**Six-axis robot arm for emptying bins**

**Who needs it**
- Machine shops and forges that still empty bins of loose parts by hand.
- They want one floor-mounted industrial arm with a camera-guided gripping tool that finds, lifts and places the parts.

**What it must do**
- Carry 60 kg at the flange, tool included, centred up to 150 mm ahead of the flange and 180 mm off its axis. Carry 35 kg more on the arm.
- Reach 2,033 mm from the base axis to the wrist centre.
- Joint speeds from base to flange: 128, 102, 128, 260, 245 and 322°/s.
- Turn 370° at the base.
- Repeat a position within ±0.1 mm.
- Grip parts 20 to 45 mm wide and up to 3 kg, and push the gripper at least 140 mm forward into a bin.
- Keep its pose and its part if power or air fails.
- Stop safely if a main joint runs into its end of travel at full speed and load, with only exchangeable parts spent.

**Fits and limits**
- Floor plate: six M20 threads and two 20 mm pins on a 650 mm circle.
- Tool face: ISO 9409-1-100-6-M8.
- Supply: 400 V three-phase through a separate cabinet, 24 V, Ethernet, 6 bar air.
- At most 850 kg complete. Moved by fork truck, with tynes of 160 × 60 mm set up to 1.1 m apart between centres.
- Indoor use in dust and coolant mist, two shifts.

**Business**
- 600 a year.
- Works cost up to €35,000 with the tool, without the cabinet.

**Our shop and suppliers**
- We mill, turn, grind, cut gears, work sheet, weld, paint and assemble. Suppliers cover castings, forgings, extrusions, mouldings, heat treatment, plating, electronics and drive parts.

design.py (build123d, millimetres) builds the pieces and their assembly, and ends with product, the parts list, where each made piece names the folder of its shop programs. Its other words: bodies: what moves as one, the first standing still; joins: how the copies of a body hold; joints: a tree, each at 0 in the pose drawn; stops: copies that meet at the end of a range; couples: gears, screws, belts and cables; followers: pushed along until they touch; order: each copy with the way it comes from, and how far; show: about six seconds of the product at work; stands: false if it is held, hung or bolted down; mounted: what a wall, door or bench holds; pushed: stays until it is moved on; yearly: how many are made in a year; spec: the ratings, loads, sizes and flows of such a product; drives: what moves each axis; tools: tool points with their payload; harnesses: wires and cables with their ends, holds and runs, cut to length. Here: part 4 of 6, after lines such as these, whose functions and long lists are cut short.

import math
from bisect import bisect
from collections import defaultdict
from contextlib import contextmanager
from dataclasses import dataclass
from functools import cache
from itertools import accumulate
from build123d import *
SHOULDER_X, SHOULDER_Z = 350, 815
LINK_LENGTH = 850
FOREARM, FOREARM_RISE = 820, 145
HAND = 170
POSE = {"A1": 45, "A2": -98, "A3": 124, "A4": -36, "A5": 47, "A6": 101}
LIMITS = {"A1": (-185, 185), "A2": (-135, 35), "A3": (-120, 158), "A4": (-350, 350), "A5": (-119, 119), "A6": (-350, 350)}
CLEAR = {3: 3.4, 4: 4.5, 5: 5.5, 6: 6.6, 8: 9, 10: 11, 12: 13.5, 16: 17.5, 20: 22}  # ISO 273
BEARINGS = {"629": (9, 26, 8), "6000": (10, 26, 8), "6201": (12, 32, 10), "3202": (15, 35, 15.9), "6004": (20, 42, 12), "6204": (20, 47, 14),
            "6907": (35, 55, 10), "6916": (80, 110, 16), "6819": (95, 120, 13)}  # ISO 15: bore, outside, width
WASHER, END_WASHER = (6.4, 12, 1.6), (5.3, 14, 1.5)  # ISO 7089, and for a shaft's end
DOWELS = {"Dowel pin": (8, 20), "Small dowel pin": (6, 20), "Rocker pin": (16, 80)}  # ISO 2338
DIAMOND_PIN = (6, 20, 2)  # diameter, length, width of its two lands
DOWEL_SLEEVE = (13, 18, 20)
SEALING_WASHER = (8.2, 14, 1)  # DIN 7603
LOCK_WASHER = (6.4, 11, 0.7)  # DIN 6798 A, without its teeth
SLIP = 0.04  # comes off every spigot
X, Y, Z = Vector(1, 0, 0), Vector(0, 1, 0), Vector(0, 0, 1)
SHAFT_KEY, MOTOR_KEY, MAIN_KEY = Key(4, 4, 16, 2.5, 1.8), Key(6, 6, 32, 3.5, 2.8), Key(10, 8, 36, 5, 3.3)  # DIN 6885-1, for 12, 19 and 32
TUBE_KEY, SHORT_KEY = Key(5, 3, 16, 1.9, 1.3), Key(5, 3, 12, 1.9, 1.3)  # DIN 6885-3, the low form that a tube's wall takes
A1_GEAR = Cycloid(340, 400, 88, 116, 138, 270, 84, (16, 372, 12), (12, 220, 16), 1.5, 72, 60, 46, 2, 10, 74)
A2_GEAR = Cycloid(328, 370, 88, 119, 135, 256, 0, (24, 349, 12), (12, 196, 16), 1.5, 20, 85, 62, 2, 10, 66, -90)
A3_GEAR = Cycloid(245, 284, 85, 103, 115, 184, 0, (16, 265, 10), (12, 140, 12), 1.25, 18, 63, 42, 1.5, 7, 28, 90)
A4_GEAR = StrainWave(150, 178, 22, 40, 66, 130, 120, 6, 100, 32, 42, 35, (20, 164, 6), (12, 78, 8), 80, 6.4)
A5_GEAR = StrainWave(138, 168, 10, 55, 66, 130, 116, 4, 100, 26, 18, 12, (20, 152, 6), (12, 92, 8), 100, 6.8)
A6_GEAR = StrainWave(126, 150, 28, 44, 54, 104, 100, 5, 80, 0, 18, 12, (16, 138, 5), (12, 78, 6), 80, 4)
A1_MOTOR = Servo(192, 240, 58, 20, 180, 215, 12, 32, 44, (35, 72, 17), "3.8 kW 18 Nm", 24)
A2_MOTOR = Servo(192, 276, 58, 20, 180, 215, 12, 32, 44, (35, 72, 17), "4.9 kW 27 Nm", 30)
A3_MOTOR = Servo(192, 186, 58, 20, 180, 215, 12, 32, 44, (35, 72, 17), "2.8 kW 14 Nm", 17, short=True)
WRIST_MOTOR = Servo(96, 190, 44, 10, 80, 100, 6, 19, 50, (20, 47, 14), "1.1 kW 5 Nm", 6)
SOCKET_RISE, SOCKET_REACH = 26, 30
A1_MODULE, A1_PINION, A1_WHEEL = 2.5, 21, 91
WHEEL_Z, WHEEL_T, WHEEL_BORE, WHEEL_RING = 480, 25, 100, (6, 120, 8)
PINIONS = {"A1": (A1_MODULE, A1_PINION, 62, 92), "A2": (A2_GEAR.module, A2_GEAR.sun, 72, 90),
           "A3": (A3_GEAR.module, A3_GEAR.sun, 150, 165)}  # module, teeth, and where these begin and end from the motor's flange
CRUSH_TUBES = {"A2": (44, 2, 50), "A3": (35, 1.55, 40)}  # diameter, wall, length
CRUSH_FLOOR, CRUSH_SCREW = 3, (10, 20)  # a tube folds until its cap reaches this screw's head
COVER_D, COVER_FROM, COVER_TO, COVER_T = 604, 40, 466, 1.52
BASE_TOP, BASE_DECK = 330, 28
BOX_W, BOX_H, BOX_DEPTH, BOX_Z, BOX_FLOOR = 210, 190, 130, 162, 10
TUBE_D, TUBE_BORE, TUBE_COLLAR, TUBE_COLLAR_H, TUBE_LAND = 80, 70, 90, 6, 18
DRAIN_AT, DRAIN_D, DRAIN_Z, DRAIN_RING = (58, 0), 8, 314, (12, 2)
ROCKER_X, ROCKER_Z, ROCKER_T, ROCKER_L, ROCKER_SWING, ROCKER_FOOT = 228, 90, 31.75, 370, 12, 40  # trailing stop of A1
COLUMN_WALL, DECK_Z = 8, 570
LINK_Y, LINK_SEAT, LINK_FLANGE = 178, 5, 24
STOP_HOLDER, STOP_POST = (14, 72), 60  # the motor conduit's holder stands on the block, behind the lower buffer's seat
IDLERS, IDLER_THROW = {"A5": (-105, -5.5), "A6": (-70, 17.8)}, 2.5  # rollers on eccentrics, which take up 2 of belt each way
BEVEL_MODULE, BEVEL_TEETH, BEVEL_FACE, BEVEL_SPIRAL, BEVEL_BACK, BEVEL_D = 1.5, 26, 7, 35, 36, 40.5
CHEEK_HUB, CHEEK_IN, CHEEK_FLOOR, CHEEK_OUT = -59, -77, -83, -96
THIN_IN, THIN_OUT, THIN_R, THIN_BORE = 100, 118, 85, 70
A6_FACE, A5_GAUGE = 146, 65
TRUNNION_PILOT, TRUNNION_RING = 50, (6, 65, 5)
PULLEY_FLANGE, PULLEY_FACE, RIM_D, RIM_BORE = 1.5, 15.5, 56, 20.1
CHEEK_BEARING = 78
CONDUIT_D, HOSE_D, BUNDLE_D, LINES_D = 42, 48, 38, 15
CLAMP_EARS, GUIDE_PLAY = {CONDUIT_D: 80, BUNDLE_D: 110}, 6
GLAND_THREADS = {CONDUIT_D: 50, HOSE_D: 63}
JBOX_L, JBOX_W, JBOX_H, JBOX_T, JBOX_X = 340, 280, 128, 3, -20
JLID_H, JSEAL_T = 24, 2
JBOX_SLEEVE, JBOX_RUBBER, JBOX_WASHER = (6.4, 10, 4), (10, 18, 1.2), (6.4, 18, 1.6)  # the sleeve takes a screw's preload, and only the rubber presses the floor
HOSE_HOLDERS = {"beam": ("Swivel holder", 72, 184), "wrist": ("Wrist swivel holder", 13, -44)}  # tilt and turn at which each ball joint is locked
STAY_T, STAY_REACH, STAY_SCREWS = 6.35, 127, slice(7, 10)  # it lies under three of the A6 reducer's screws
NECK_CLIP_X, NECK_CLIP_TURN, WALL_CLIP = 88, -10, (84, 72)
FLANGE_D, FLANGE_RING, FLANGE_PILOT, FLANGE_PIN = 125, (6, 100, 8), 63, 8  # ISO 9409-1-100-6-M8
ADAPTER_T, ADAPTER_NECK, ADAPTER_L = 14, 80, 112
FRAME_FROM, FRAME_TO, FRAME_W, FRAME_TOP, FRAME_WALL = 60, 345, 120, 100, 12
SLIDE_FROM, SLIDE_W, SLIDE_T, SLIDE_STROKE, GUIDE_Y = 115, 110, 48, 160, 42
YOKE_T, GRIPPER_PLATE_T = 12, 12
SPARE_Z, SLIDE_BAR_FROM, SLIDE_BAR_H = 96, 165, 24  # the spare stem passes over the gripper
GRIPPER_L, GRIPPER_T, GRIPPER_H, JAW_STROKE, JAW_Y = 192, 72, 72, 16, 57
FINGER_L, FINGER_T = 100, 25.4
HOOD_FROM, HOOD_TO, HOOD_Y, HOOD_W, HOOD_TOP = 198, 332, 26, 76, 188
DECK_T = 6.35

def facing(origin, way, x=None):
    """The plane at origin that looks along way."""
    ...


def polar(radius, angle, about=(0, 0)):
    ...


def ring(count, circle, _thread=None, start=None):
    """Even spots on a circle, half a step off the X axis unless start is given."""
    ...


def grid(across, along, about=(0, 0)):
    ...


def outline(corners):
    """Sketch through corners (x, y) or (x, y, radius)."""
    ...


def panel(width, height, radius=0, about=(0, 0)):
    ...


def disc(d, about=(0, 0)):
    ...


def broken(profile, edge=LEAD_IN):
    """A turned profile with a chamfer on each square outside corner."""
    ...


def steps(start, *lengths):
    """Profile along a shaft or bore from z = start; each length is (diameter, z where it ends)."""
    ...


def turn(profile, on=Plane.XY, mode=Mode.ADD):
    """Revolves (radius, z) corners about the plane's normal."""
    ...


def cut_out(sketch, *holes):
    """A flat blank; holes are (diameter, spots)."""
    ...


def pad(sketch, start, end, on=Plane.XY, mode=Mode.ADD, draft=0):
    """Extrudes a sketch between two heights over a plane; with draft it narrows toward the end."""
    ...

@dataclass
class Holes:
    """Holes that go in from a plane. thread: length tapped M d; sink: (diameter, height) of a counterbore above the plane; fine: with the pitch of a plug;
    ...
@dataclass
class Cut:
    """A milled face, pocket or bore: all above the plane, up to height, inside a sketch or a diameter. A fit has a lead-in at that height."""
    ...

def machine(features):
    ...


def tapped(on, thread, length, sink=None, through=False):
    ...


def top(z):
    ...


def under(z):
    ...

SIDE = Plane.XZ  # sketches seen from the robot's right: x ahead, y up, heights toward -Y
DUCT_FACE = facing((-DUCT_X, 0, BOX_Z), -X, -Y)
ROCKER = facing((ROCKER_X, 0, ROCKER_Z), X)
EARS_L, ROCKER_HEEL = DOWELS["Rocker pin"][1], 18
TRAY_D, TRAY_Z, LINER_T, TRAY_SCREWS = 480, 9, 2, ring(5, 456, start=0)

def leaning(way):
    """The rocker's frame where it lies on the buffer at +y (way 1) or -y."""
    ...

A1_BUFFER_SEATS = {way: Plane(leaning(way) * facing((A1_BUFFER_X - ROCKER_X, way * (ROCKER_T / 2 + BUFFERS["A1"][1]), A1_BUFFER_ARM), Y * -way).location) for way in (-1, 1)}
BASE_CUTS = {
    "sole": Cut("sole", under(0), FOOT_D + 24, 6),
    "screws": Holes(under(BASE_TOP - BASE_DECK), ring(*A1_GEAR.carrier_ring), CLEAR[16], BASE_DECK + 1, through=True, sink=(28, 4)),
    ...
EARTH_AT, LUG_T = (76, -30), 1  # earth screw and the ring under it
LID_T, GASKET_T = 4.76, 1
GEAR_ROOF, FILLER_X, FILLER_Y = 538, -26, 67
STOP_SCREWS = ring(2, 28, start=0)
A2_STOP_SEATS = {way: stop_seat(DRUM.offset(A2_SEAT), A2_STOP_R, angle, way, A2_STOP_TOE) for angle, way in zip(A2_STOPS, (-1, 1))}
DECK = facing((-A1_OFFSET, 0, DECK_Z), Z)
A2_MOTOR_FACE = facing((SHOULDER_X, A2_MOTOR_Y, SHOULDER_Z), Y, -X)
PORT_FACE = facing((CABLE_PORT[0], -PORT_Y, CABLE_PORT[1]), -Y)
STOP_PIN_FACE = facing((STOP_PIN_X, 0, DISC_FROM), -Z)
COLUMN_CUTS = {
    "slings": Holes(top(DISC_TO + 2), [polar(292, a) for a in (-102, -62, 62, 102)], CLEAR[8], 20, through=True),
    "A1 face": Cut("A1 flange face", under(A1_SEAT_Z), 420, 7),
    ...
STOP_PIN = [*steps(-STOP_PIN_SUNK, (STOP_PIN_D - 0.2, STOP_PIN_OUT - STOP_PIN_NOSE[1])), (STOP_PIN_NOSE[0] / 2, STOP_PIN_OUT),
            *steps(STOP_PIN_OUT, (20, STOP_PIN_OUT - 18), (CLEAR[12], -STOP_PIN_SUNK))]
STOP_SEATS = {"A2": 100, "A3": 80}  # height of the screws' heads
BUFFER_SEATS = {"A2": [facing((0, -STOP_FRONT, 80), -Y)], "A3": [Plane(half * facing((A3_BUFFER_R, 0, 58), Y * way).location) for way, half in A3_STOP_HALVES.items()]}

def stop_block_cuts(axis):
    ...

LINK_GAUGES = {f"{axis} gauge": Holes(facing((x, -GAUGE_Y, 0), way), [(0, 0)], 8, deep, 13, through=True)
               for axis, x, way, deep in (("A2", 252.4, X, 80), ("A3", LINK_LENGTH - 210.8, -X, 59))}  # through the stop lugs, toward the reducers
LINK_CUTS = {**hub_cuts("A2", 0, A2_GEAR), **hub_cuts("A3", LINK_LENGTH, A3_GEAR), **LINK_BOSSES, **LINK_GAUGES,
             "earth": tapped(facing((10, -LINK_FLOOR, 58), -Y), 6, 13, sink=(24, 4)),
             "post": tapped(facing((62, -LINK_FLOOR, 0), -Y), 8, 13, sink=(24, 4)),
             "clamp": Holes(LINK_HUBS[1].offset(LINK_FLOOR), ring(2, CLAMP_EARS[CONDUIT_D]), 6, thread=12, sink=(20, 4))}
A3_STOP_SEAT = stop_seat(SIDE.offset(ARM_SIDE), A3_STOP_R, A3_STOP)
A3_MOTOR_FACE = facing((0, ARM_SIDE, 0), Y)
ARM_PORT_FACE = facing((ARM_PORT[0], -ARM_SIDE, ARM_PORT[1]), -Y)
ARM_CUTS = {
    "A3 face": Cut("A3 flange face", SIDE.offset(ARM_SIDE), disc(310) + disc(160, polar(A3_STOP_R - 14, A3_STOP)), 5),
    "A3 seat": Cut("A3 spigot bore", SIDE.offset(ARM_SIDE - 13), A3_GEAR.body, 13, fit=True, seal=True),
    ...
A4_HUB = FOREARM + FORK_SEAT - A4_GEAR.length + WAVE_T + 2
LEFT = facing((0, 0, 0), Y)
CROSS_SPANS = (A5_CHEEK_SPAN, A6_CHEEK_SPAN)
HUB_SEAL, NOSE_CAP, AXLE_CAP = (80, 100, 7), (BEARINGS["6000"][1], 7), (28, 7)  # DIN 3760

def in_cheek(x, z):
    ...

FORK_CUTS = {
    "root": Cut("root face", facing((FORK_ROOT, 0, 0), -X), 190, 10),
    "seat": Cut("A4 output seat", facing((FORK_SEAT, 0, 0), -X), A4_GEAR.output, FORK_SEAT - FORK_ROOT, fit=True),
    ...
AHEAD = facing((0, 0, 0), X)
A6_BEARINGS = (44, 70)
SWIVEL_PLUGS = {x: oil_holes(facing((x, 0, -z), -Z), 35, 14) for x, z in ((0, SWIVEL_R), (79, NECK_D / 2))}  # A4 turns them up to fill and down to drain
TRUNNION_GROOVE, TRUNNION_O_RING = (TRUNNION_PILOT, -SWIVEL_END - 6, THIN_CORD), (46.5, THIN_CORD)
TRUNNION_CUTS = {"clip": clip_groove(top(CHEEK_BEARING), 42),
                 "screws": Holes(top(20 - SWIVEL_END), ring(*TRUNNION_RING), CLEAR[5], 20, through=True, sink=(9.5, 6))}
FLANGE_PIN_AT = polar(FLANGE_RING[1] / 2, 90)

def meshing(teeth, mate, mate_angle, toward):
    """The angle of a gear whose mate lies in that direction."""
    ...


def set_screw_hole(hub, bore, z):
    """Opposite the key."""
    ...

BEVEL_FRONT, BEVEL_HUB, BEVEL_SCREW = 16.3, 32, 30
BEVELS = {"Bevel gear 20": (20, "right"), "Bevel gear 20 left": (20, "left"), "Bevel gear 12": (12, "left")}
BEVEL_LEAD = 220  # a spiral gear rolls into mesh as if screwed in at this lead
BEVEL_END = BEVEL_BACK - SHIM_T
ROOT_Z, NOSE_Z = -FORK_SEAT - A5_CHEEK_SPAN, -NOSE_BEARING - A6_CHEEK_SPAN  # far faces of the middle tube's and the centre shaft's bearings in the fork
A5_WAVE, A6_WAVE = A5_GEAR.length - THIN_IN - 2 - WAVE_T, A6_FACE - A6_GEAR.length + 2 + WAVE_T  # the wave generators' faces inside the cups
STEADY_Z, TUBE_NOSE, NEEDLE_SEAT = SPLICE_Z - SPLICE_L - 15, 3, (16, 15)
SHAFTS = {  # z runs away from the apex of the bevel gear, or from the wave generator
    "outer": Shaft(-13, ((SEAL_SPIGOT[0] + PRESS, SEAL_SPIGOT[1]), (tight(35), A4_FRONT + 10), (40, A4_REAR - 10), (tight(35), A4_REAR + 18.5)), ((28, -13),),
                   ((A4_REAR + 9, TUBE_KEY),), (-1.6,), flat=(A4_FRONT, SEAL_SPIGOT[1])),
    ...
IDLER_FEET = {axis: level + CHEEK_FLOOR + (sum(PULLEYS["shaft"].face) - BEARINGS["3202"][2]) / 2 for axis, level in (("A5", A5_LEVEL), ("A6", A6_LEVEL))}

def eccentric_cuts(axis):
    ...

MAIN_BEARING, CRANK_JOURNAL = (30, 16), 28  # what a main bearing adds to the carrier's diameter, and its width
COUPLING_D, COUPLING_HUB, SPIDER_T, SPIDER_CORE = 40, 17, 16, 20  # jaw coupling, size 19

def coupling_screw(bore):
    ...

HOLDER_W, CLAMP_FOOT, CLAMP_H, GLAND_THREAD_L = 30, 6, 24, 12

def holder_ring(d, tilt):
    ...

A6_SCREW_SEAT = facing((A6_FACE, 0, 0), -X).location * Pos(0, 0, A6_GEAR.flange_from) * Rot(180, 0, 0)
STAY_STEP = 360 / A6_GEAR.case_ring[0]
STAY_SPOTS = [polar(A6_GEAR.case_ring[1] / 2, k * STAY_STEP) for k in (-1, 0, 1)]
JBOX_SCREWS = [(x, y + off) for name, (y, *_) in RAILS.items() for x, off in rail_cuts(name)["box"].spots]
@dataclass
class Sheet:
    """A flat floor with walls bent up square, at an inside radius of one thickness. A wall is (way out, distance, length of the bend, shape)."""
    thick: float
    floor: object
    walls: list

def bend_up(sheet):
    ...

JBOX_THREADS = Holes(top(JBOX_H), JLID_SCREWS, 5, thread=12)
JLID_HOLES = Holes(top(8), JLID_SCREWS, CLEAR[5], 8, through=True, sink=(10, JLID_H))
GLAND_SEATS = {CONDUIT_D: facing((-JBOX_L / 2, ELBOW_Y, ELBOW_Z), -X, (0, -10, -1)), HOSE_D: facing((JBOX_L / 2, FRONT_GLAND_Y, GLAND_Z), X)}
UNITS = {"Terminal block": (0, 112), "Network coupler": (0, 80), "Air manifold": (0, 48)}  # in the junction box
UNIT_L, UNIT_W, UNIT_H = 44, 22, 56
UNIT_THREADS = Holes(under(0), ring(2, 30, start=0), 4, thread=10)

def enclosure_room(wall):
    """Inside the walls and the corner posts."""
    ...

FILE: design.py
def make_junction_box():  # a stock enclosure, which its supplier drills
    with BuildPart() as box:
        pad(panel(JBOX_L, JBOX_W, 8), 0, JBOX_H)
        fillet(box.faces().sort_by(Axis.Z)[0].edges(), 3)
        pad(enclosure_room(JBOX_T), JBOX_T, JBOX_H, mode=Mode.SUBTRACT)
        machine({"lid": JBOX_THREADS,
                 "rail": Holes(top(JBOX_T), [(x - JBOX_X, y) for x, y in JBOX_SCREWS], JBOX_SLEEVE[1] + 0.5, JBOX_T, through=True),
                 "units": Holes(top(JBOX_T), [(x + dx, y) for x, y in UNITS.values() for dx, _ in UNIT_THREADS.spots], CLEAR[4], JBOX_T, through=True),
                 **{d: Holes(on, [(0, 0)], GLAND_THREADS[d] + 0.5, JBOX_T, through=True) for d, on in GLAND_SEATS.items()}})
    return box.part


def make_box_gasket():
    with BuildPart() as gasket:
        extrude(enclosure_room(0.5) - enclosure_room(JBOX_T), JSEAL_T)
    return gasket.part


def make_box_lid():
    with BuildPart() as lid:
        pad(panel(JBOX_L, JBOX_W, 8), 0, JLID_H)
        fillet(lid.faces().sort_by(Axis.Z)[-1].edges(), 3)
        pad(enclosure_room(JBOX_T), 0, JLID_H - JBOX_T, mode=Mode.SUBTRACT)
        machine({"screws": JLID_HOLES})
    return lid.part


def make_box_unit():  # passes a line on along x
    with BuildPart() as unit:
        extrude(panel(UNIT_L, UNIT_W), UNIT_H)
        chamfer(unit.edges().group_by(Axis.Z)[-1], 2)
        machine({"screws": UNIT_THREADS})
    return unit.part


# ================================================================ bin-picking tool, in the flange's frame
FRAME_SOLE = SLIDE_T / 2
ADAPTER = [(0, -5), *steps(-5, (FLANGE_PILOT - SLIP, 0), (FLANGE_D, ADAPTER_T), (ADAPTER_NECK, ADAPTER_L)), (0, ADAPTER_L)]
NECK_SCREWS = grid(26, 32, (FRAME_FROM + 26, 0))
ADAPTER_FLAT = facing((0, FRAME_SOLE, 0), Y, Z)
ADAPTER_CUTS = {"screws": Holes(under(0), ring(*FLANGE_RING, start=0), CLEAR[8], ADAPTER_T, through=True),
                "pin": Holes(under(0), [(FLANGE_PIN_AT[0], -FLANGE_PIN_AT[1])], FLANGE_PIN, ADAPTER_T, through=True, reamed=True),
                "flat": Cut("flat for the frame", ADAPTER_FLAT, panel(80, 110, 0, (FRAME_FROM + 40, 0)), 17),
                "frame": Holes(ADAPTER_FLAT, NECK_SCREWS, 8, thread=16),
                "clip": tapped(facing((0, 2 - ADAPTER_NECK / 2, NECK_CLIP_X), -Y, Z), 8, 12, sink=(22, 3))}


def make_tool_adapter():
    with BuildPart() as adapter:
        turn(broken(ADAPTER, 1))
        machine(ADAPTER_CUTS)
    return adapter.part


SLIDE_L = FRAME_TO - SLIDE_FROM
SLIDE_SCREWS = grid(130, 46, (125, 0))
SLIDES = {"gripper stem": (Pos(SLIDE_FROM, 0, 0), SLIDE_STROKE), "spare stem": (Pos(SLIDE_FROM, -(FRAME_W + SLIDE_T) / 2, SPARE_Z) * Rot(-90, 0, 0), 0)}  # place, stroke out
CAMERA_SCREWS, CAMERA_DECK_SCREWS = grid(90, 28, ((HOOD_FROM + HOOD_TO) / 2, HOOD_Y)), grid(150, FRAME_W - FRAME_WALL, (263, 0))
MODULE_AT, MODULE_L, MODULE_W, MODULE_T = facing((192, FRAME_W / 2, 30), Y, -X), 130, 45, 25
MODULE_SCREWS = ring(2, 80, start=0)
VALVES_AT, VALVES_L, VALVES_W, VALVES_H = facing((142, 0, FRAME_SOLE + FRAME_WALL), Z), 56, 84, 70
VALVE_SCREWS = ring(2, 72)
SPARE_SEAT = Plane(SLIDES["spare stem"][0] * under(FRAME_SOLE).location)
FRAME_CUTS = {"channel": Cut("channel", top(FRAME_SOLE + FRAME_WALL), panel(FRAME_TO, FRAME_W - 2 * FRAME_WALL, 10, (FRAME_TO / 2 - FRAME_WALL, 0)), FRAME_TOP),
              "adapter": Holes(under(FRAME_SOLE), NECK_SCREWS, CLEAR[8], FRAME_WALL, through=True),
              "gripper stem": Holes(facing((SLIDE_FROM, 0, FRAME_SOLE), -Z), SLIDE_SCREWS, 6, thread=FRAME_WALL, through=True),
              "spare stem": Holes(SPARE_SEAT, SLIDE_SCREWS[:2], 6, thread=FRAME_WALL, through=True),
              "valves": Holes(facing(VALVES_AT.origin - Z * FRAME_WALL, -Z), VALVE_SCREWS, 5, thread=FRAME_WALL, through=True),
              "module": Holes(MODULE_AT, MODULE_SCREWS, 4, thread=10),
              **{f"spare M{d}": Holes(facing((x, FRAME_W / 2, z), Y), ring(2, 28), d, thread=FRAME_WALL, through=True) for d, x, z in ((8, 268, 56), (5, 298, 54))},
              "clip": tapped(facing((WALL_CLIP[0], FRAME_W / 2, WALL_CLIP[1]), Y, Z), 8, FRAME_WALL + 1, through=True),
              "deck": Holes(top(FRAME_TOP), CAMERA_DECK_SCREWS, 5, thread=12)}


def make_tool_frame():
    with BuildPart() as frame:
        pad(panel(FRAME_TO - FRAME_FROM, FRAME_W, 0, ((FRAME_FROM + FRAME_TO) / 2, 0)), FRAME_SOLE, FRAME_TOP)
        machine(FRAME_CUTS)
    return frame.part


PISTON_D, PISTON_L, PISTON_FROM, PISTON_ROD, GUIDE_D = 25, 20, 10, 10, 16
SLOT_W, SLOT_DEPTH, SWITCH_L, SWITCH_Y = 5, 4, 24, 8
SLIDE_SWITCHES = {name: facing((PISTON_FROM + PISTON_L / 2 + x, y, -SLIDE_T / 2), -Z) for name, x, y in (("in", 0, -SWITCH_Y), ("out", SLIDE_STROKE, SWITCH_Y))}
SWITCH_LEAD = facing((4 - SWITCH_L / 2, 0, 3), Z)


def make_cylinder_switch():  # its own screw clamps it in a slot beside the piston, whose magnet it feels
    with BuildPart() as switch:
        pad(panel(SWITCH_L, SLOT_W), 0, -SLOT_DEPTH)
        pad(panel(8, SLOT_W), 0, -3, SWITCH_LEAD)
    return switch.part


def make_slide_body():
    with BuildPart() as body:
        pad(panel(SLIDE_W, SLIDE_T, 3) - [panel(SLOT_W, 2 * SLOT_DEPTH, 0, (y, -SLIDE_T / 2)) for y in (-GUIDE_Y, -SWITCH_Y, SWITCH_Y, GUIDE_Y)], 0, SLIDE_L, AHEAD)
        pad(disc(GUIDE_D + 0.06, (GUIDE_Y, 0)) + disc(GUIDE_D + 0.06, (-GUIDE_Y, 0)), 0, SLIDE_L, AHEAD, Mode.SUBTRACT)
        turn([(0, PISTON_FROM), *steps(PISTON_FROM, (PISTON_D, PISTON_FROM + PISTON_L + SLIDE_STROKE), (PISTON_ROD + 0.06, SLIDE_L)), (0, SLIDE_L)], AHEAD, Mode.SUBTRACT)
        machine({"screws": Holes(under(7 - SLIDE_T / 2), SLIDE_SCREWS, CLEAR[6], SLIDE_T - 7, through=True, sink=(11, 7)),
                 **{way: Holes(facing((175, way * SLIDE_W / 2, 0), Y * way), [*grid(40, 34), (40, 0)], 5, 3) for way in (1, -1)}})  # side fixings and a plugged port
    return body.part


YOKE = AHEAD.offset(SLIDE_L + YOKE_T)
YOKE_THREADS = Holes(YOKE, grid(44, 28), 6, thread=YOKE_T, through=True)


def make_slide_rods():
    with BuildPart() as rods:
        pad(panel(SLIDE_W - 2, SLIDE_T - 2, 3), 0, -YOKE_T, YOKE)
        pad(disc(GUIDE_D, (GUIDE_Y, 0)) + disc(GUIDE_D, (-GUIDE_Y, 0)), 2, SLIDE_L, AHEAD)
        turn([(0, PISTON_FROM), *steps(PISTON_FROM, (PISTON_D - 0.06, PISTON_FROM + PISTON_L), (PISTON_ROD, SLIDE_L)), (0, SLIDE_L)], AHEAD)
        machine({"screws": YOKE_THREADS, "edge": Holes(facing((SLIDE_L + YOKE_T / 2, 0, SLIDE_T / 2 - 1), Z), ring(2, 34), 5, 4)})
    return rods.part


GRIPPER_SCREWS, GRIPPER_FOOT = grid(96, 56), 26
GRIPPER_PLATE = (124, GRIPPER_T)
GRIPPER_PLATE_CUTS = {"yoke": Holes(top(5), YOKE_THREADS.spots, CLEAR[6], 5, through=True, sink=(11, GRIPPER_PLATE_T - 5)),
                      "gripper": Holes(top(GRIPPER_PLATE_T), GRIPPER_SCREWS, 6, thread=GRIPPER_PLATE_T, through=True)}


def make_gripper_plate():
    with BuildPart() as plate:
        extrude(panel(*GRIPPER_PLATE), GRIPPER_PLATE_T)
        machine(GRIPPER_PLATE_CUTS)
    return plate.part


JAW_L, JAW_TOP = 50, GRIPPER_H + 2
FINGER_SCREWS = [(5, 0), (18, 0)]
JAW_THREADS = Holes(top(JAW_TOP), FINGER_SCREWS, 6, thread=14)


def jaw_guide(length, play, mode, x=0):
    pad(panel(length, 40 + 2 * play, 0, (x, 0)), GRIPPER_H - 28 - play, GRIPPER_H - 12 + play, mode=mode)


GRIPPER_SWITCH = facing((0, GRIPPER_T / 2, 36), Y, Z)


def make_gripper_body():
    ends = [(GRIPPER_L / 2 - back, way * (GRIPPER_T / 2 - inward)) for back, inward, way in ((14, 0, -1), (0, 6, -1), (0, 6, 1), (14, 0, 1))]
    with BuildPart() as body:
        pad(panel(*GRIPPER_PLATE, 4), 0, GRIPPER_FOOT)
        pad(outline(ends + [(-x, -y) for x, y in ends]), GRIPPER_FOOT, GRIPPER_H)
        chamfer(body.edges().group_by(Axis.Z)[-1], 3)
        pad(panel(GRIPPER_L, 26.1), GRIPPER_H - 28, GRIPPER_H, mode=Mode.SUBTRACT)
        for below in (8, 15, 22):  # ribs of the guide
            pad(panel(GRIPPER_L, 32), GRIPPER_H - below, GRIPPER_H - below + 3.5, mode=Mode.SUBTRACT)
        pad(panel(48, SLOT_W, 0, (-12, 0)), 0, -SLOT_DEPTH, GRIPPER_SWITCH, Mode.SUBTRACT)
        for way in (1, -1):
            jaw_guide(JAW_L + JAW_STROKE, 0.05, Mode.SUBTRACT, way * JAW_Y)
            window = facing((way * GRIPPER_PLATE[0] / 2, 0, GRIPPER_FOOT - 6), X * way)
            pad(panel(40, 12), 0, -6, window, Mode.SUBTRACT)
            pad(cut_out(panel(22, 12), (8, ring(2, 10, start=0))), -6, 12, window)  # bracket for proximity switches
            machine({"end": Holes(facing((way * GRIPPER_L / 2, 0, 40), X * way), ring(2, 42, start=0), 4, 6)})
        machine({"screws": Holes(top(30), GRIPPER_SCREWS, CLEAR[6], 30, through=True, sink=(11, GRIPPER_H)),
                 "side": Holes(facing((0, GRIPPER_T / 2, 20), Y), ring(2, 76, start=0), 11, GRIPPER_T, through=True)})
    return body.part


def make_gripper_jaw():
    with BuildPart() as jaw:
        jaw_guide(JAW_L, 0, Mode.ADD)
        pad(panel(JAW_L, 26), GRIPPER_H - 12, JAW_TOP)
        machine({"screws": JAW_THREADS})
    return jaw.part


FINGER_FOOT = 14
FINGER_BLANK = outline([(26, 0), (26, FINGER_FOOT, 2), (-2, FINGER_FOOT, 1.5), (-20, FINGER_L, 8), (-40, FINGER_L, 4), (-40, 84, 2), (-34, 78, 3), (-34, 50, 3),
                        (-47, 46, 2), (-47, 36, 2), (-26, 34, 4), (-26, 0)])
FINGER_CUTS = {"screws": Holes(facing((0, 0, FINGER_T / 2), -Y), FINGER_SCREWS, CLEAR[6], FINGER_FOOT, through=True),
               "tip": Holes(top(FINGER_T), [(-30, FINGER_L - 12)], CLEAR[6], FINGER_T, through=True)}


def make_finger():
    with BuildPart() as finger:
        extrude(FINGER_BLANK, FINGER_T)
        machine(FINGER_CUTS)
    return finger.part


CAMERA_DECK_BLANK = cut_out(panel(164, FRAME_W, 4, (263, 0)), (CLEAR[5], CAMERA_SCREWS))
CAMERA_DECK_CUTS = {"screws": Holes(top(DECK_T), CAMERA_DECK_SCREWS, CLEAR[5], DECK_T, through=True)}


def make_camera_deck():
    with BuildPart() as deck:
        extrude(CAMERA_DECK_BLANK, DECK_T)
        machine(CAMERA_DECK_CUTS)
    return deck.part


HOOD_T, HOOD_NOSE, DECK_TOP = 1.52, (33, 48), FRAME_TOP + DECK_T
HOOD_X = (HOOD_FROM + HOOD_TO + HOOD_NOSE[0]) / 2
HOOD_SCREWS, HOOD_SCREW_Z = (HOOD_FROM + 14, HOOD_TO - 20), DECK_TOP + 26
CAMERA_THREADS = [Holes(under(DECK_TOP), [(x, -y) for x, y in CAMERA_SCREWS], 5, thread=11),
                  *[tapped(facing((x, HOOD_Y + way * (HOOD_W / 2 - HOOD_T - 0.1), HOOD_SCREW_Z), Y * way), 4, 8) for way in (1, -1) for x in HOOD_SCREWS]]

SLIDE_BAR = [[SLIDE_BAR_FROM, -FRAME_W / 2, DECK_TOP], [FRAME_TO, FRAME_WALL - FRAME_W / 2, DECK_TOP + SLIDE_BAR_H]]
SLIDE_BAR_CUTS = {"deck": Holes(top(DECK_TOP + SLIDE_BAR_H), CAMERA_DECK_SCREWS[:2], CLEAR[5], SLIDE_BAR_H, through=True),
                  "stem": Holes(SPARE_SEAT, SLIDE_SCREWS[2:], 6, thread=FRAME_WALL, through=True)}


def make_slide_bar():  # carries the frame's wall on up to the spare stem's upper screws
    low, high = map(Vector, SLIDE_BAR)
    with BuildPart() as bar:
        with Locations(low):
            Box(*(high - low), align=Align.MIN)
        machine(SLIDE_BAR_CUTS)
    return bar.part


def make_camera():
    with BuildPart() as camera:
        pad(panel(HOOD_TO - HOOD_FROM - 10, HOOD_W - 2 * HOOD_T - 0.2, 4, ((HOOD_FROM + HOOD_TO) / 2 - 3, HOOD_Y)), DECK_TOP, HOOD_TOP - 4)
        for z, far in ((HOOD_TOP - 24, HOOD_TO + 24), (HOOD_TOP - 60, HOOD_TO)):  # lens and pattern projector
            turn([(0, HOOD_TO - 9), (16, HOOD_TO - 9), (16, far), (13, far), (12, far - 3), (0, far - 2)], facing((0, HOOD_Y, z), X))
        machine(dict(enumerate(CAMERA_THREADS)))
    return camera.part


def camera_hood_sheet():
    """As it lies on the brake, roof down."""
    edge, half = 2 * HOOD_T, HOOD_X - HOOD_FROM
    high, step = HOOD_TOP - DECK_TOP - 14 - edge, half - HOOD_NOSE[0]
    side = [(-half, 0, 0), (half, 0, 0), (half, HOOD_NOSE[1], 4), (step, HOOD_NOSE[1], 2), (step, high, 4), (-half, high, 4)]
    return Sheet(HOOD_T, panel(2 * half, HOOD_W - 2 * edge), [
        (Y * way, HOOD_W / 2 - edge, 2 * half, cut_out(outline([(-way * x, y, r) for x, y, r in side]), (CLEAR[4], [(way * (HOOD_X - x), HOOD_TOP - HOOD_SCREW_Z - edge) for x in HOOD_SCREWS])))
        for way in (1, -1)])


def make_camera_hood():
    with BuildPart() as hood:
        bend_up(camera_hood_sheet())
    return hood.part


LOWER_PORTS, UPPER_PORTS = ([facing((x, way * (MODULE_W / 2 + 5), MODULE_T / 2), Y * way) for x in (40, 14, -12, -38)] for way in (-1, 1))
MODULE_FEED, MODULE_FACE = facing((MODULE_L / 2 + 8, 4, MODULE_T / 2), X), MODULE_T - 3


def make_io_module():
    with BuildPart() as module:
        extrude(panel(MODULE_L, MODULE_W, 4), MODULE_T)
        chamfer(module.edges().group_by(Axis.Z)[-1], 1.5)
        pad(panel(MODULE_L, 9), MODULE_FACE, MODULE_T, mode=Mode.SUBTRACT)  # channel for the labels
        for port in (*LOWER_PORTS, *UPPER_PORTS, MODULE_FEED):
            pad(disc(12 if port is MODULE_FEED else 8), 0, -9, port)
        machine({"screws": Holes(top(MODULE_FACE), MODULE_SCREWS, CLEAR[4], MODULE_FACE, through=True), "case": Holes(top(MODULE_T), grid(104, 30), 4, 3)})
    return module.part


VALVE_ROWS = (-19, 0, 19)
VALVE_PORTS = [facing((x, y, VALVES_H + 6), Z) for y in VALVE_ROWS for x in (4, 18)]
VALVE_SOCKETS = [facing((-16, y, VALVES_H + 6), Z) for y in VALVE_ROWS]
VALVE_FEED = facing((-18, -35, 26), Z)


def make_valve_block():
    with BuildPart() as block:
        extrude(cut_out(panel(VALVES_L, VALVES_W, 3), (CLEAR[5], VALVE_SCREWS)), 20)
        for y in VALVE_ROWS:
            pad(panel(VALVES_L - 2, 18, 2, (0, y)), 20, VALVES_H)
        for port in (*VALVE_PORTS, *VALVE_SOCKETS, VALVE_FEED):
            pad(disc(8 if port in VALVE_SOCKETS else 10), 0, -6, port)
    return block.part


# ================================================================ places, bodies and order of assembly
COLUMN = Rot(0, 0, -90)
BASE = COLUMN * Rot(0, 0, -POSE["A1"])
LINK = COLUMN * Pos(SHOULDER_X, 0, SHOULDER_Z) * Rot(0, POSE["A2"], 0)
ARM = LINK * Pos(LINK_LENGTH, 0, 0) * Rot(0, POSE["A3"], 0)
FORK = ARM * Pos(FOREARM, 0, FOREARM_RISE) * Rot(POSE["A4"], 0, 0)
SWIVEL = FORK * Rot(0, POSE["A5"], 0)
FLANGE = SWIVEL * Pos(HAND, 0, 0) * Rot(POSE["A6"], 0, 0)
OVER = Rot(180, 0, 0)

PLACES, BODIES = defaultdict(list), defaultdict(list)
JOINS, JOINTS, COUPLES, END_STOPS, ORDER = [], [], [], [], []
BENCH = [ORDER]  # the innermost list takes the next step


def up(z, angle=0):
    return Pos(0, 0, z) * Rot(0, 0, angle)


def spot(frame, *at):
    return [round(v, 3) for v in (frame * Pos(*at)).position]


def way_of(frame, way=Z):
    return [round(v, 6) for v in (frame * Pos(way)).position - frame.position]


def put(piece, body, *places):
    """Books copies of a piece on a body, and gives their names."""
    names = [f"{piece}-{len(PLACES[piece]) + k + 1}" for k in range(len(places))]
    PLACES[piece] += places
    BODIES[body] += names
    return names


def step(copies, frame=None, travel=0, side=None, **words):
    """The copies come in down the frame's z; where that way is short, they reach it from a side."""
    way_in = {"path": [way_of(frame, Z * travel), side]} if side else {"from": way_of(frame), "travel": travel} if travel else {}
    BENCH[-1].append({"put": copies, **way_in, **words})


def fit(piece, body, place, travel=0, side=None, **joins):
    """One copy, brought in down its z (up it, if the travel is negative) and joined as named."""
    copy, = put(piece, body, place)
    step([copy], place if travel > 0 else place * OVER, abs(travel), side)
    JOINS.extend([copy, other, kind] for kind, other in joins.items())
    return copy


@contextmanager
def aside(name, frame=None, travel=0, **words):
    """What is fitted inside this block is built on the bench and comes in as one."""
    BENCH.append([])
    yield
    BENCH[-2].append({"group": name, "steps": BENCH.pop()})
    step([f"@{name}"], frame, travel, **words)


# Cap screws are grade 10.9, tightened in or on aluminium to the torque of 8.8 only. They go in with thread locker, which also seals the threads that pass through a wall;
# those of the polycarbonate junction box go in dry, and where they have no sleeve, hand tight.
SCREWS = {}


def screws(d, length, body, frame, spots=((0, 0),), kind="Screw", side=None):
    piece = f"{kind} M{d}x{length}"
    SCREWS[piece] = (kind, d, length)
    step(put(piece, body, *[frame * Pos(*at) for at in spots]), frame, length + 4, side)


def screws_on_washers(length, body, frame, spots, kind):
    """Behind a flange: each comes in from its own side."""
    for at in spots:
        side = way_of(frame, Vector(at) * 1.5)
        fit("Washer M6", body, frame * Pos(*at), 10, side)
        screws(6, length, body, frame * up(WASHER[2]), [at], kind, side)


def diamond_pin(body, frame, at, seat, centre=(0, 0)):
    """Clocks a piece that a spigot or a round pin locates at the centre; it is relieved along the line between them."""
    fit("Diamond pin", body, frame * Pos(*at) * up(-DIAMOND_PIN[1] / 2, math.degrees(math.atan2(at[1] - centre[1], at[0] - centre[0]))), 20, press=seat)


def dowels(piece, body, frame, spots, seat):
    """Pressed half their length into the seat."""
    for at in spots:
        fit(piece, body, frame * Pos(*at, -DOWELS.get(piece, DOWEL_SLEEVE)[-1] / 2), 20, press=seat)


def hinge(name, on, frame, moves=None, **words):
    JOINTS.append({"name": name, "type": "hinge", "on": on, "moves": moves or name, "at": spot(frame), "axis": way_of(frame), **words})


def main_axis(axis, on, moves, frame):
    hinge(axis, on, frame, moves, range=[limit - POSE[axis] for limit in LIMITS[axis]])


def couple(follows, drive, between, **words):
    COUPLES.append({"follows": follows, "drive": drive, "between": between, **words})


def bearing(kind, place, travel, shaft, seat):
    """Shaft and seat are (body, copy)."""
    rings = [put(f"{ring_name} ring {kind}", body, place * up(0, 5))[0] for ring_name, (body, _) in (("Inner", shaft), ("Outer", seat))]
    step(rings, place if travel > 0 else place * OVER, abs(travel))
    JOINS.extend([copy, other, "press"] for copy, (_, other) in zip(rings, (shaft, seat)) if other)  # an outer ring that stands still is a push fit (J7)
    return rings


MOTOR_PARTS = {"housing": (0.35, "black paint"), "cap": (0.1, "black paint"), "stator": (0.25, "copper"), "brake": (0.07, "steel"), "resolver": (0.01, "steel"),
               "bearing": (0.015, "steel"), "socket": (0.005, "black paint"), "rotor": (0.18, "steel")}  # share of the mass, finish
MOTORS = {"A1 motor": A1_MOTOR, "A2 motor": A2_MOTOR, "A3 motor": A3_MOTOR, "Wrist motor": WRIST_MOTOR}
DRIVEN_BY, SOCKETS = {}, {}


def motor(axis, body, frame, shaft, aim):
    """The housing stands on frame and the rotor on shaft; aim turns the sockets."""
    name = f"{axis} motor" if f"{axis} motor" in MOTORS else "Wrist motor"
    size = MOTORS[name]
    seats = [frame * facing((0, size.side / 2, size.body + z), Y).location * up(0, aim) for z in (-54, 17)]
    places = {"bearing": [frame * up(2), frame * up(size.shield + 2)], "socket": seats, "rotor": [shaft]}
    copies = {part: put(f"{name} {part}", f"{axis} rotor" if part == "rotor" else body, *places.get(part, [frame])) for part in MOTOR_PARTS}
    step(sum(copies.values(), []))
    DRIVEN_BY[axis] = copies["stator"] + copies["rotor"]
    SOCKETS[axis] = [(copy, seat * facing((SOCKET_REACH, 0, SOCKET_RISE), X).location) for copy, seat in zip(copies["socket"], seats)]


def main_motor(axis, body, housing, frame, shaft, aim):
    fit("Input seal", body, frame * up(-5) * OVER, -40, press=housing)
    with aside(f"{axis} motor", frame, PINIONS[axis][3] + 200):
        motor(axis, body, frame, shaft, aim)
        fit(f"{axis} pinion", f"{axis} rotor", shaft * OVER, 50)
        fit("Sealing washer", f"{axis} rotor", shaft * OVER * up(PINIONS[axis][3]), 10)
        screws(8, 5 * ((PINIONS[axis][3] - 25) // 5), f"{axis} rotor", shaft * OVER * up(PINIONS[axis][3] + SEALING_WASHER[2]))
    screws(12, 40 if body == "arm" else 35, body, frame * up(A1_MOTOR.foot), ring(4, A1_MOTOR.circle))
    hinge(f"{axis} rotor", body, shaft)


ORANGE = "#e2701f paint"
CYCLOID_PARTS = {"case": (0.37, ORANGE), "carrier": (0.33, "steel"), "bearing": (0.02, "steel"), "seal": (0.001, "black rubber"), "disc": (0.09, "steel"), "crank": (0.026, "steel")}
CYCLOIDS = {"A1": A1_GEAR, "A2": A2_GEAR, "A3": A3_GEAR}


def sun_frame(axis, frame, sense):
    size = CYCLOIDS[axis]
    return frame * up(0, meshing(size.sun, size.planet, size.pins * sense * POSE[axis], 0))


def cycloid_ratio(size):
    return 1 + size.pins * size.planet / size.sun


def cycloid(axis, carrier, case, frame, sense):
    """Books a reducer whose carrier stands on frame; its case turns with the axis (sense 1) or against it."""
    size, name = CYCLOIDS[axis], f"{axis} reducer"
    first, last, *_ = size.levels
    throw = size.pins * sense * POSE[axis]
    copies = put(f"{name} case", case, frame * up(0, sense * POSE[axis])) + put(f"{name} carrier", carrier, frame)
    copies += put(f"{name} bearing", case, frame * up(first - MAIN_BEARING[1]), frame * up(last)) + put(f"{name} seal", case, frame * up(LINK_SEAT + 2))
    for k, at in enumerate(ring(3, size.crank_circle, start=0), 1):
        copies += put(f"{name} crank", f"{axis} crank {k}", frame * Pos(*at) * up(0, throw))
        hinge(f"{axis} crank {k}", carrier, frame * Pos(*at, first))
        couple(f"{axis} crank {k}", axis, [copies[-1], copies[sense < 0]], ratio=sense * size.pins, unit=True)
    for k, z in enumerate((first, (first + last) / 2), 1):
        cam = frame * Pos(*polar(size.throw, throw + 180 * (k - 1)), z + k - 0.9)
        copies += put(f"{name} disc", f"{axis} disc {k}", cam * up(0, 180 * (k - 1)))
        hinge(f"{axis} disc {k}", f"{axis} crank 1", cam * Pos(size.crank_circle / 2, 0))
        couple(f"{axis} disc {k}", f"{axis} crank 1", [copies[-1], f"{name} crank-1"], ratio=-1, unit=True)
    return copies


WAVE_PARTS = {"case": (0.56, ORANGE), "rollers": (0.03, "steel"), "flexspline": (0.29, "blackened steel"), "wave generator": (0.12, "steel")}
WAVES = {"A4": A4_GEAR, "A5": A5_GEAR, "A6": A6_GEAR}


def strain_wave(axis, length, case, output, *shaft, later=slice(0)):
    """Fits a reducer with its O-ring and screws; case, output and shaft are (body, place). Without a shaft, the wave generator comes on its own."""
    size, (body, frame) = WAVES[axis], case
    with aside(f"{axis} reducer", frame * OVER, 60):
        step([put(f"{axis} reducer {part}", *where)[0] for part, where in zip(WAVE_PARTS, (case, case, output, *shaft))])
        fit(f"O-ring {size.spigot}", body, frame * up(size.flange_to + 5), 30)
    spots = ring(*size.case_ring)
    del spots[later]
    screws(size.case_ring[2], length, body, frame * up(size.flange_from) * OVER, spots, "Painted screw")


HOLDS = {}  # where the harnesses are held: copy, and a frame with z along the run
STAY = SWIVEL * A6_SCREW_SEAT * up(0, STAY_STEP * (STAY_SCREWS.start + STAY_SCREWS.stop) / 2)


def holder(name, body, seat, post=0, d=CONDUIT_D):
    if post:
        fit(f"Post M8x{post}", body, seat, 20)
    HOLDS[name] = (fit(f"Conduit holder {d}", body, seat * up(post), 14), seat * up(post) * holder_ring(d, 0).location)


def hose_holder(name, body, seat):
    piece, tilt, angle = HOSE_HOLDERS[name]
    HOLDS[name] = (fit(piece, body, seat * up(0, angle), 12), seat * up(0, angle) * holder_ring(HOSE_D, tilt).location)


def clamp(name, body, seat, d):
    HOLDS[name] = (fit(f"Cable clamp {d}", body, seat, 30), seat * up(CLAMP_H / 2))
    screws(6, 16, body, seat * up(CLAMP_FOOT), ring(2, CLAMP_EARS[d], start=0))


def gland(piece, thread, body, seat, wall):
    copy = fit(piece, body, seat, 20)
    fit(f"Lock nut M{thread}", body, seat * up(-wall) * OVER, 15)
    return copy, seat


def stop_block(axis, body, seat, casting):
    dowels("Dowel sleeve", body, seat, STOP_SCREWS, casting)
    fit(f"{axis} stop block", body, seat, 40)
    screws(12, STOP_SEATS[axis] + 30, body, seat * up(STOP_SEATS[axis]), STOP_SCREWS, "Painted screw")
    for on in BUFFER_SEATS[axis]:
        tube = fit(f"{axis} crush tube", body, seat * on.location, 20)
        screws(*CRUSH_SCREW, body, seat * on.location * up(CRUSH_FLOOR))
        fit(f"{axis} buffer", body, seat * on.location, CRUSH_TUBES[axis][2] + 5, press=tube)


EARTHS = {}


def earth_screw(body, seat):
    """The serrated washer bites into the casting, and the wire's ring lies between it and the screw's head."""
    EARTHS[body] = (fit("Serrated lock washer", body, seat, 10), seat * up(LOCK_WASHER[2]))
    screws(6, 10, body, seat * up(LOCK_WASHER[2] + LUG_T), kind="Earth screw")


def seat_of(frame, holes):
    return frame * holes.places[0]


A1_FRAME = BASE * up(BASE_TOP)
BOX = BASE * DUCT_FACE.location
BOX_LID = BOX * up(BOX_DEPTH + 0.85 * GASKET_T)


def build_trailing_stop(base):
    pivot = BASE * ROCKER.location
    buffers = [fit("A1 buffer", "base", BASE * seat.location, 20) for seat in A1_BUFFER_SEATS.values()]
    rocker = put("Stop rocker", "A1 stop", BASE * leaning(-1) * SIDE.offset(-ROCKER_T / 2).location)
    step(rocker, BASE * leaning(-1), 260)
    fit("Rocker pin", "base", pivot * up(-EARS_L / 2), 80, press=base)
    hinge("A1 stop", "base", pivot, range=[-2 * ROCKER_SWING, 0], holds_by="load")
    END_STOPS.extend({"joint": "A1 stop", "at": at, "between": [*rocker, buffer]} for at, buffer in zip((0, -2 * ROCKER_SWING), buffers))


def build_base():
    base = fit("Base frame", "base", BASE)
    build_trailing_stop(base)
    fit("Zeroing post", "base", seat_of(BASE, BASE_CUTS["post"]), 40, press=base)
    fit("Taper plug", "base", seat_of(BASE, BASE_CUTS["drain"]) * up(-1), 20)
    fit("Drain ring", "base", seat_of(BASE, BASE_CUTS["oil way"]) * up(0.4 * DRAIN_RING[1]), 20)
    fit("Cable tube", "base", A1_FRAME, 20, press=base)
    fit(f"O-ring {A1_GEAR.bore}", "base", A1_FRAME * up(TUBE_LAND / 2), 250)
    centre = sun_frame("A1", A1_FRAME, 1)
    with aside("column", BASE, 260):
        step(cycloid("A1", "base", "column", A1_FRAME, 1) + put("A1 reducer centre shaft", "A1 centre gear", centre)
             + put("A1 reducer centre bearing", "base", A1_FRAME * up(A1_GEAR.levels[2] - BEARINGS["6819"][2])))
        fit(f"O-ring {A1_GEAR.body}", "column", A1_FRAME * up(A1_GEAR.flange_to + 6), 150)
        fit("Centre wheel", "A1 centre gear", centre * up(WHEEL_Z - BASE_TOP), 90)
        screws(8, 35, "A1 centre gear", centre * up(WHEEL_Z + WHEEL_T - BASE_TOP), ring(*WHEEL_RING))
        bearing("6819", BASE * up(GEAR_ROOF), 50, ("A1 centre gear", "A1 reducer centre shaft-1"), ("column", "Rotating column-1"))
        column = fit("Rotating column", "column", COLUMN, 200)
        fit("Stop pin", "column", COLUMN * STOP_PIN_FACE.location, 150)
        screws(12, 130, "column", COLUMN * STOP_PIN_FACE.offset(STOP_PIN[-2][1]).location)
        screws(12, 45, "column", COLUMN * under(BASE_TOP + A1_GEAR.flange_from).location, ring(*A1_GEAR.case_ring))
    screws(16, 50, "base", BASE * BASE_CUTS["screws"].on.location, ring(*A1_GEAR.carrier_ring))
    fit("Tray liner", "base", BASE * under(TRAY_Z).location, 20)
    fit("Cable tray", "base", BASE * under(TRAY_Z - LINER_T).location, 20)
    screws(6, 12, "base", BASE * under(TRAY_Z - LINER_T - COVER_T).location, TRAY_SCREWS, "Button screw")
    main_axis("A1", "base", "column", A1_FRAME)
    hinge("A1 centre gear", "column", BASE * up(GEAR_ROOF))
    couple("A1 centre gear", "A1", ["A1 reducer centre shaft-1", "A1 reducer crank-1"], ratio=-cycloid_ratio(A1_GEAR), unit=True)
    couple("A1 rotor", "A1 centre gear", ["A1 pinion-1", "Centre wheel-1"], ratio=-A1_WHEEL / A1_PINION)


def build_column():
    column = "Rotating column-1"
    fit("Tube seal", "column", COLUMN * under(DECK_Z - 1).location, -30, press=column)
    clamp("deck", "column", COLUMN * up(DECK_Z, 90), BUNDLE_D)
    earth_screw("column", seat_of(COLUMN, COLUMN_CUTS["earth"]))
    clamp("port", "column", COLUMN * PORT_FACE.location, CONDUIT_D)
    wheel = meshing(A1_GEAR.sun, A1_GEAR.planet, A1_GEAR.pins * POSE["A1"], 0) - POSE["A1"]
    deck = COLUMN * DECK.location
    main_motor("A1", "column", column, deck * up(0, 90), deck * up(0, meshing(A1_PINION, A1_WHEEL, wheel, 0)), 0)
    for place in COLUMN_CUTS["A1 filler"].places + COLUMN_CUTS["A2 oil"].places:
        fit("Oil plug", "column", COLUMN * place, 20)
    fit("Short zeroing cartridge", "column", seat_of(COLUMN, COLUMN_CUTS["A1 gauge"]), 20)
    fit("Lifting eye", "column", seat_of(COLUMN, COLUMN_CUTS["eye"]), 30)  # 340 kg, for the column alone: the whole robot is lifted by its fork pockets
    for seat in A2_STOP_SEATS.values():
        stop_block("A2", "column", COLUMN * seat.location, column)


def shoulder_or_elbow(axis, body, housing, x, sense, face, aim, length):
    size, frame = CYCLOIDS[axis], LINK * facing((x, -LINK_Y - LINK_SEAT, 0), Y).location
    with aside(f"{axis} reducer", frame * OVER, 150):
        step(cycloid(axis, "link", body, frame, sense))
        fit(f"O-ring {size.body}", body, frame * up(size.flange_to + 6), 30)
    screws(size.case_ring[2], length, body, frame * up(size.flange_from, sense * POSE[axis]) * OVER, ring(*size.case_ring), "Painted screw")
    main_motor(axis, body, housing, face, sun_frame(axis, frame, sense) * up((face.position - frame.position).length), aim)
    couple(f"{axis} rotor", axis, [f"{axis} pinion-1", f"{axis} reducer crank-1"], ratio=-sense * cycloid_ratio(size), planet=True)


def build_link():
    main_axis("A2", "column", "link", LINK * facing((0, -LINK_Y, 0), Y).location)
    shoulder_or_elbow("A2", "column", "Rotating column-1", 0, -1, COLUMN * A2_MOTOR_FACE.location, 0, 50)
    step(put("Link arm", "link", LINK), LINK * SIDE.location, 120)
    screws(16, 45, "link", LINK * LINK_CUTS["A2 ring"].on.location, ring(*A2_GEAR.carrier_ring))
    for hole in LINK_GAUGES.values():  # their pins find the notches with A2 at -90 and A3 at 90
        fit("Zeroing cartridge", "link", seat_of(LINK, hole), 95)


def build_arm():
    main_axis("A3", "link", "arm", ARM * facing((0, -LINK_Y, 0), Y).location)
    with aside("arm", ARM * LEFT.location, 120):
        arm = fit("Arm housing", "arm", ARM)
        shoulder_or_elbow("A3", "arm", arm, LINK_LENGTH, 1, ARM * A3_MOTOR_FACE.location, 180, 35)
        stop_block("A3", "arm", ARM * A3_STOP_SEAT.location, arm)
        fit("Taper plug", "arm", seat_of(ARM, ARM_CUTS["oil"]) * up(-1), 20)
    screws(12, 40, "link", LINK * LINK_CUTS["A3 ring"].on.location, ring(*A3_GEAR.carrier_ring))
    earth_screw("link", seat_of(LINK, LINK_CUTS["earth"]))
    holder("shoulder", "link", seat_of(LINK, LINK_CUTS["post"]), 70)
    hub = LINK * LINK_CUTS["clamp"].on.location
    step(put("Post M6x110", "link", *[LINK * place for place in LINK_CUTS["clamp"].places]), hub, 20)
    fit("Cable guide", "link", hub * up(110, 90), 30)
    screws(6, 16, "link", hub * up(110 + CLAMP_FOOT), LINK_CUTS["clamp"].spots)
    holder("arm", "arm", seat_of(ARM * A3_STOP_SEAT.location, stop_block_cuts("A3")["holder"]) * up(0, 90), STOP_POST)
    port = ARM * ARM_PORT_FACE.location
    HOLDS["grommet"] = (fit("Conduit grommet", "arm", port, 20, press=arm), port * up(-5))


HALF_TOOTH = 180 / BEVEL_TEETH
CHEEK = FORK * SIDE.location
KEY_NAMES = {SHAFT_KEY: "Key 4", TUBE_KEY: "Key 5", SHORT_KEY: "Short key 5"}


def key(kind, body, frame, k, side=None):
    z, size = SHAFTS[kind].keys[k]
    fit(KEY_NAMES[size], body, frame * SHAFTS[kind].key_seat(z, size).location, 4, side, press=f"{SHAFT_NAMES[kind]}-1")


def shim_and_key(kind, body, frame):
    fit(f"Shim {SHAFTS[kind].diameter(BEVEL_END)}", body, frame * up(BEVEL_END), SHAFTS[kind].start - BEVEL_BACK - 5)
    key(kind, body, frame, 0)


def oil_seal(piece, body, back, travel, seat):
    """Its back lies on the frame, and its lip looks down z, at the oil."""
    fit(piece, body, back * OVER, -travel, press=seat)


def bevel(piece, body, frame, **way_in):
    """The gear slides on its key, back against its shim."""
    bore, _ = BEVELS[piece]
    copy, = put(piece, body, frame)
    step([copy], frame * OVER, 0 if way_in else 80, **way_in)
    screws(4, (BEVEL_HUB - bore) // 2, body, frame * set_screw_hole(BEVEL_HUB, bore, BEVEL_SCREW).on.location, kind="Set screw")
    return copy


def pulley(kind, body, frame, travel=40):
    return fit(f"{kind.capitalize()} pulley", body, frame, travel)


def circlip(kind, body, frame, k=0, travel=30):
    z = SHAFTS[kind].clips[k]
    fit(f"Circlip {SHAFTS[kind].diameter(z)}", body, frame * up(z), travel, snap=f"{SHAFT_NAMES[kind]}-1")


def close_pulley(kind, body, frame):
    fit("Pulley rim", body, frame * up(SHAFTS[kind].clips[0] - PULLEY_FLANGE), 60)
    circlip(kind, body, frame)


def end_screw(body, frame):
    fit("End washer", body, frame, 30)
    screws(5, 12, body, frame * up(END_WASHER[2]))


def idler(axis, length, wheel, belt_copy):
    frame, hole = CHEEK * Pos(*IDLERS[axis], -CHEEK_FLOOR), eccentric_cuts(axis)["screw"]
    with aside(f"{axis} idler", frame, 50):
        eccentric = fit(f"{axis} eccentric", "fork", frame)
        _, roller = bearing("3202", frame * up(IDLER_FEET[axis]), 30, ("fork", eccentric), (f"{axis} idler", None))
    screws(6, length, "fork", seat_of(frame, hole), kind="Button screw")
    hinge(f"{axis} idler", "fork", frame * up(IDLER_FEET[axis]))
    couple(f"{axis} idler", f"{axis} cross", [roller, wheel], belt=belt_copy, crossed=True)


def coupling_hub(piece, bore, frame, travel):
    fit(piece, "A6 rotor", frame, travel)
    screws(4, 10, "A6 rotor", frame * coupling_screw(bore).on.offset(10 - (COUPLING_D - bore) / 2).location, kind="Set screw")


def belt(name, body, frame, toward):
    """Round the pulley whose teeth begin on frame, and the one on the axis through toward."""
    axis = Vector(way_of(frame))
    away = frame.position - toward.position
    return fit(name, body, Plane(frame.position, away - axis * away.dot(axis), axis).location, 60)


SHAFT_NAMES = {"outer": "Outer drive tube", "middle": "Middle drive tube", "tail": "Middle tube tail", "centre": "Centre drive shaft", "A5 cross": "A5 cross shaft",
               "A6 cross": "A6 cross shaft", "sleeve": "A6 sleeve", "A5 input": "A5 input shaft", "A6 input": "A6 input shaft"}
OUTER = FORK * facing((A4_HUB - FOREARM, 0, 0), -X).location
MIDDLE, CENTRE = (FORK * facing((-span, 0, 0), -X, -Y).location for span in CROSS_SPANS)
SLEEVE = SWIVEL * SIDE.location * up(0, HALF_TOOTH)
A6_INPUT = SWIVEL * facing((0, 0, 0), X, -Y).location

def build_swivel():
    swivel = fit("Swivel housing", "swivel", SWIVEL)
    with aside("A6 input", A6_INPUT, 110):
        shaft = fit("A6 input shaft", "A6 input", A6_INPUT)
        for z, travel in zip(A6_BEARINGS, (-50, 50)):
            bearing("6201", A6_INPUT * up(z), travel, ("A6 input", shaft), ("swivel", swivel))
        fit("A6 gear spacer", "A6 input", A6_INPUT * up(BEVEL_BACK), -40)
        shim_and_key("A6 input", "A6 input", A6_INPUT)
    fit("Circlip 32", "swivel", A6_INPUT * up(A6_BEARINGS[1] + 10), 40, snap=swivel)
    gear_copy = bevel("Bevel gear 12", "A6 input", A6_INPUT, path=[way_of(SWIVEL, X * -22), way_of(SWIVEL, Y * 120)])
    face = facing((A6_FACE, 0, 0), -X).location
    fit("A6 reducer wave generator", "A6 input", A6_INPUT * up(A6_FACE) * OVER, -50)
    end_screw("A6 input", A6_INPUT * up(A6_WAVE))
    strain_wave("A6", 25, ("swivel", SWIVEL * face), ("flange", FLANGE * Pos(-HAND, 0) * face), later=STAY_SCREWS)
    fit("Hose stay", "swivel", STAY, 40)
    screws(5, 30, "swivel", STAY * up(STAY_T), STAY_SPOTS, "Painted screw")
    for hole in SWIVEL_PLUGS.values():
        fit("Taper plug", "swivel", seat_of(SWIVEL, hole) * up(-1), 20)
    face = SIDE.offset(-THIN_IN).location
    strain_wave("A5", 55, ("swivel", SWIVEL * face), ("fork", FORK * face), ("A5 input", FORK * face))
    return gear_copy


def build_trunnion(fork):
    frame = SWIVEL * SIDE.location
    fit("Hub seal", "fork", CHEEK * up(-CHEEK_FLOOR - 16 - HUB_SEAL[2]), 50, press=fork)
    with aside("trunnion", CHEEK, 110, lead=BEVEL_LEAD, at=spot(CHEEK, 0, 0, 0)):
        trunnion = fit("Trunnion", "swivel", frame)
        bearing("6916", frame * up(-CHEEK_FLOOR - 16), -60, ("swivel", trunnion), ("fork", fork))
        with aside("A6 sleeve", CHEEK, 80):
            shaft = fit("A6 sleeve", "A6 sleeve", SLEEVE)
            oil_seal("Axle seal", "A6 sleeve", SLEEVE * up(SHAFTS["sleeve"].hollow[0][1]), -10, shaft)
            oil_seal("Sleeve seal", "swivel", SLEEVE * up(CHEEK_BEARING - 12), 40, trunnion)
            for z, travel in ((BEVEL_BACK, -40), (CHEEK_BEARING - 12, 40)):
                bearing("6004", SLEEVE * up(z), travel, ("A6 sleeve", shaft), ("swivel", trunnion))
        fit(f"O-ring {TRUNNION_PILOT}", "swivel", frame * up(TRUNNION_GROOVE[1]), -50)
        fit("Circlip 42", "swivel", frame * up(CHEEK_BEARING), 30, snap=trunnion)
        key("sleeve", "A6 sleeve", SLEEVE, 1)
        shim_and_key("sleeve", "A6 sleeve", SLEEVE)
        gear_copy = bevel("Bevel gear 20", "A6 sleeve", SLEEVE)
    screws(5, 30, "swivel", frame * TRUNNION_CUTS["screws"].on.location, ring(*TRUNNION_RING))
    return gear_copy


def build_cross_shaft(kind, span, level, fork):
    frame = FORK * in_cheek(-span, 0).location * up(0, HALF_TOOTH)
    with aside(kind, frame, 100, lead=BEVEL_LEAD, at=spot(frame, 0, 0, 0)):
        shaft = fit(SHAFT_NAMES[kind], kind, frame)
        oil_seal("Cross shaft seal", "fork", frame * up(CHEEK_BEARING - 14), 80, fork)
        for z, travel in ((BEVEL_BACK, -40), (CHEEK_BEARING - 14, 70)):
            bearing("6204", frame * up(z), travel, (kind, shaft), ("fork", fork))
        shim_and_key(kind, kind, frame)
        gear_copy = bevel("Bevel gear 20", kind, frame)
    fit("Circlip 47", "fork", frame * up(CHEEK_BEARING), 60, snap=fork)
    if level > CHEEK_BEARING:
        fit("Pulley spacer", kind, frame * up(CHEEK_BEARING), 60)
    key(kind, kind, frame, 1)
    wheel = pulley("shaft", kind, frame * up(level))
    hinge(kind, "fork", frame * up(BEVEL_BACK))
    return gear_copy, wheel, frame


def build_inner_shafts(fork):
    """The centre shaft is located by the ball bearing at its nose, and slides in the one at its tail. Between them its hardened length runs in two needle bearings
    of the middle tube: one in the oil beside its gear, and a sealed one that keeps it from whirling."""
    with aside("inner shafts", MIDDLE, 200):
        tube = fit("Middle drive tube", "A5 tube", MIDDLE)
        fit("Sealed needle bearing", "A5 tube", MIDDLE * up(STEADY_Z + 0.5), 60, press=tube)
        fit("Middle tube tail", "A5 tube", MIDDLE, 40, press=tube)
        oil_seal("Centre shaft seal", "A5 tube", MIDDLE * up(TUBE_NOSE + NEEDLE_SEAT[1]), -20, tube)
        fit("Needle bearing", "A5 tube", MIDDLE * up(TUBE_NOSE + 1), -20, press=tube)
        bearing("6204", MIDDLE * up(ROOT_Z - BEARINGS["6204"][2]), -60, ("A5 tube", tube), ("fork", fork))
        fit("A5 gear spacer", "A5 tube", MIDDLE * up(BEVEL_BACK), -45)
        shim_and_key("middle", "A5 tube", MIDDLE)
        middle_gear = bevel("Bevel gear 20 left", "A5 tube", MIDDLE)
        shaft = fit("Centre drive shaft", "A6 rotor", CENTRE, -900)
        circlip("centre", "A6 rotor", CENTRE, 0, -80)
        shim_and_key("centre", "A6 rotor", CENTRE)
        centre_gear = bevel("Bevel gear 12", "A6 rotor", CENTRE)
    bearing("6000", CENTRE * up(NOSE_Z - BEARINGS["6000"][2]), -30, ("A6 rotor", shaft), ("fork", fork))  # pressed on while the shaft's bare tail stands on the press table
    circlip("centre", "A6 rotor", CENTRE, 1, -30)
    clip = FORK * FORK_CUTS["nose clip"].on.location
    fit("Circlip 26", "fork", clip, 30, snap=fork)
    fit("Sealing cap", "fork", clip * up(3), 30, press=fork)
    return middle_gear, centre_gear
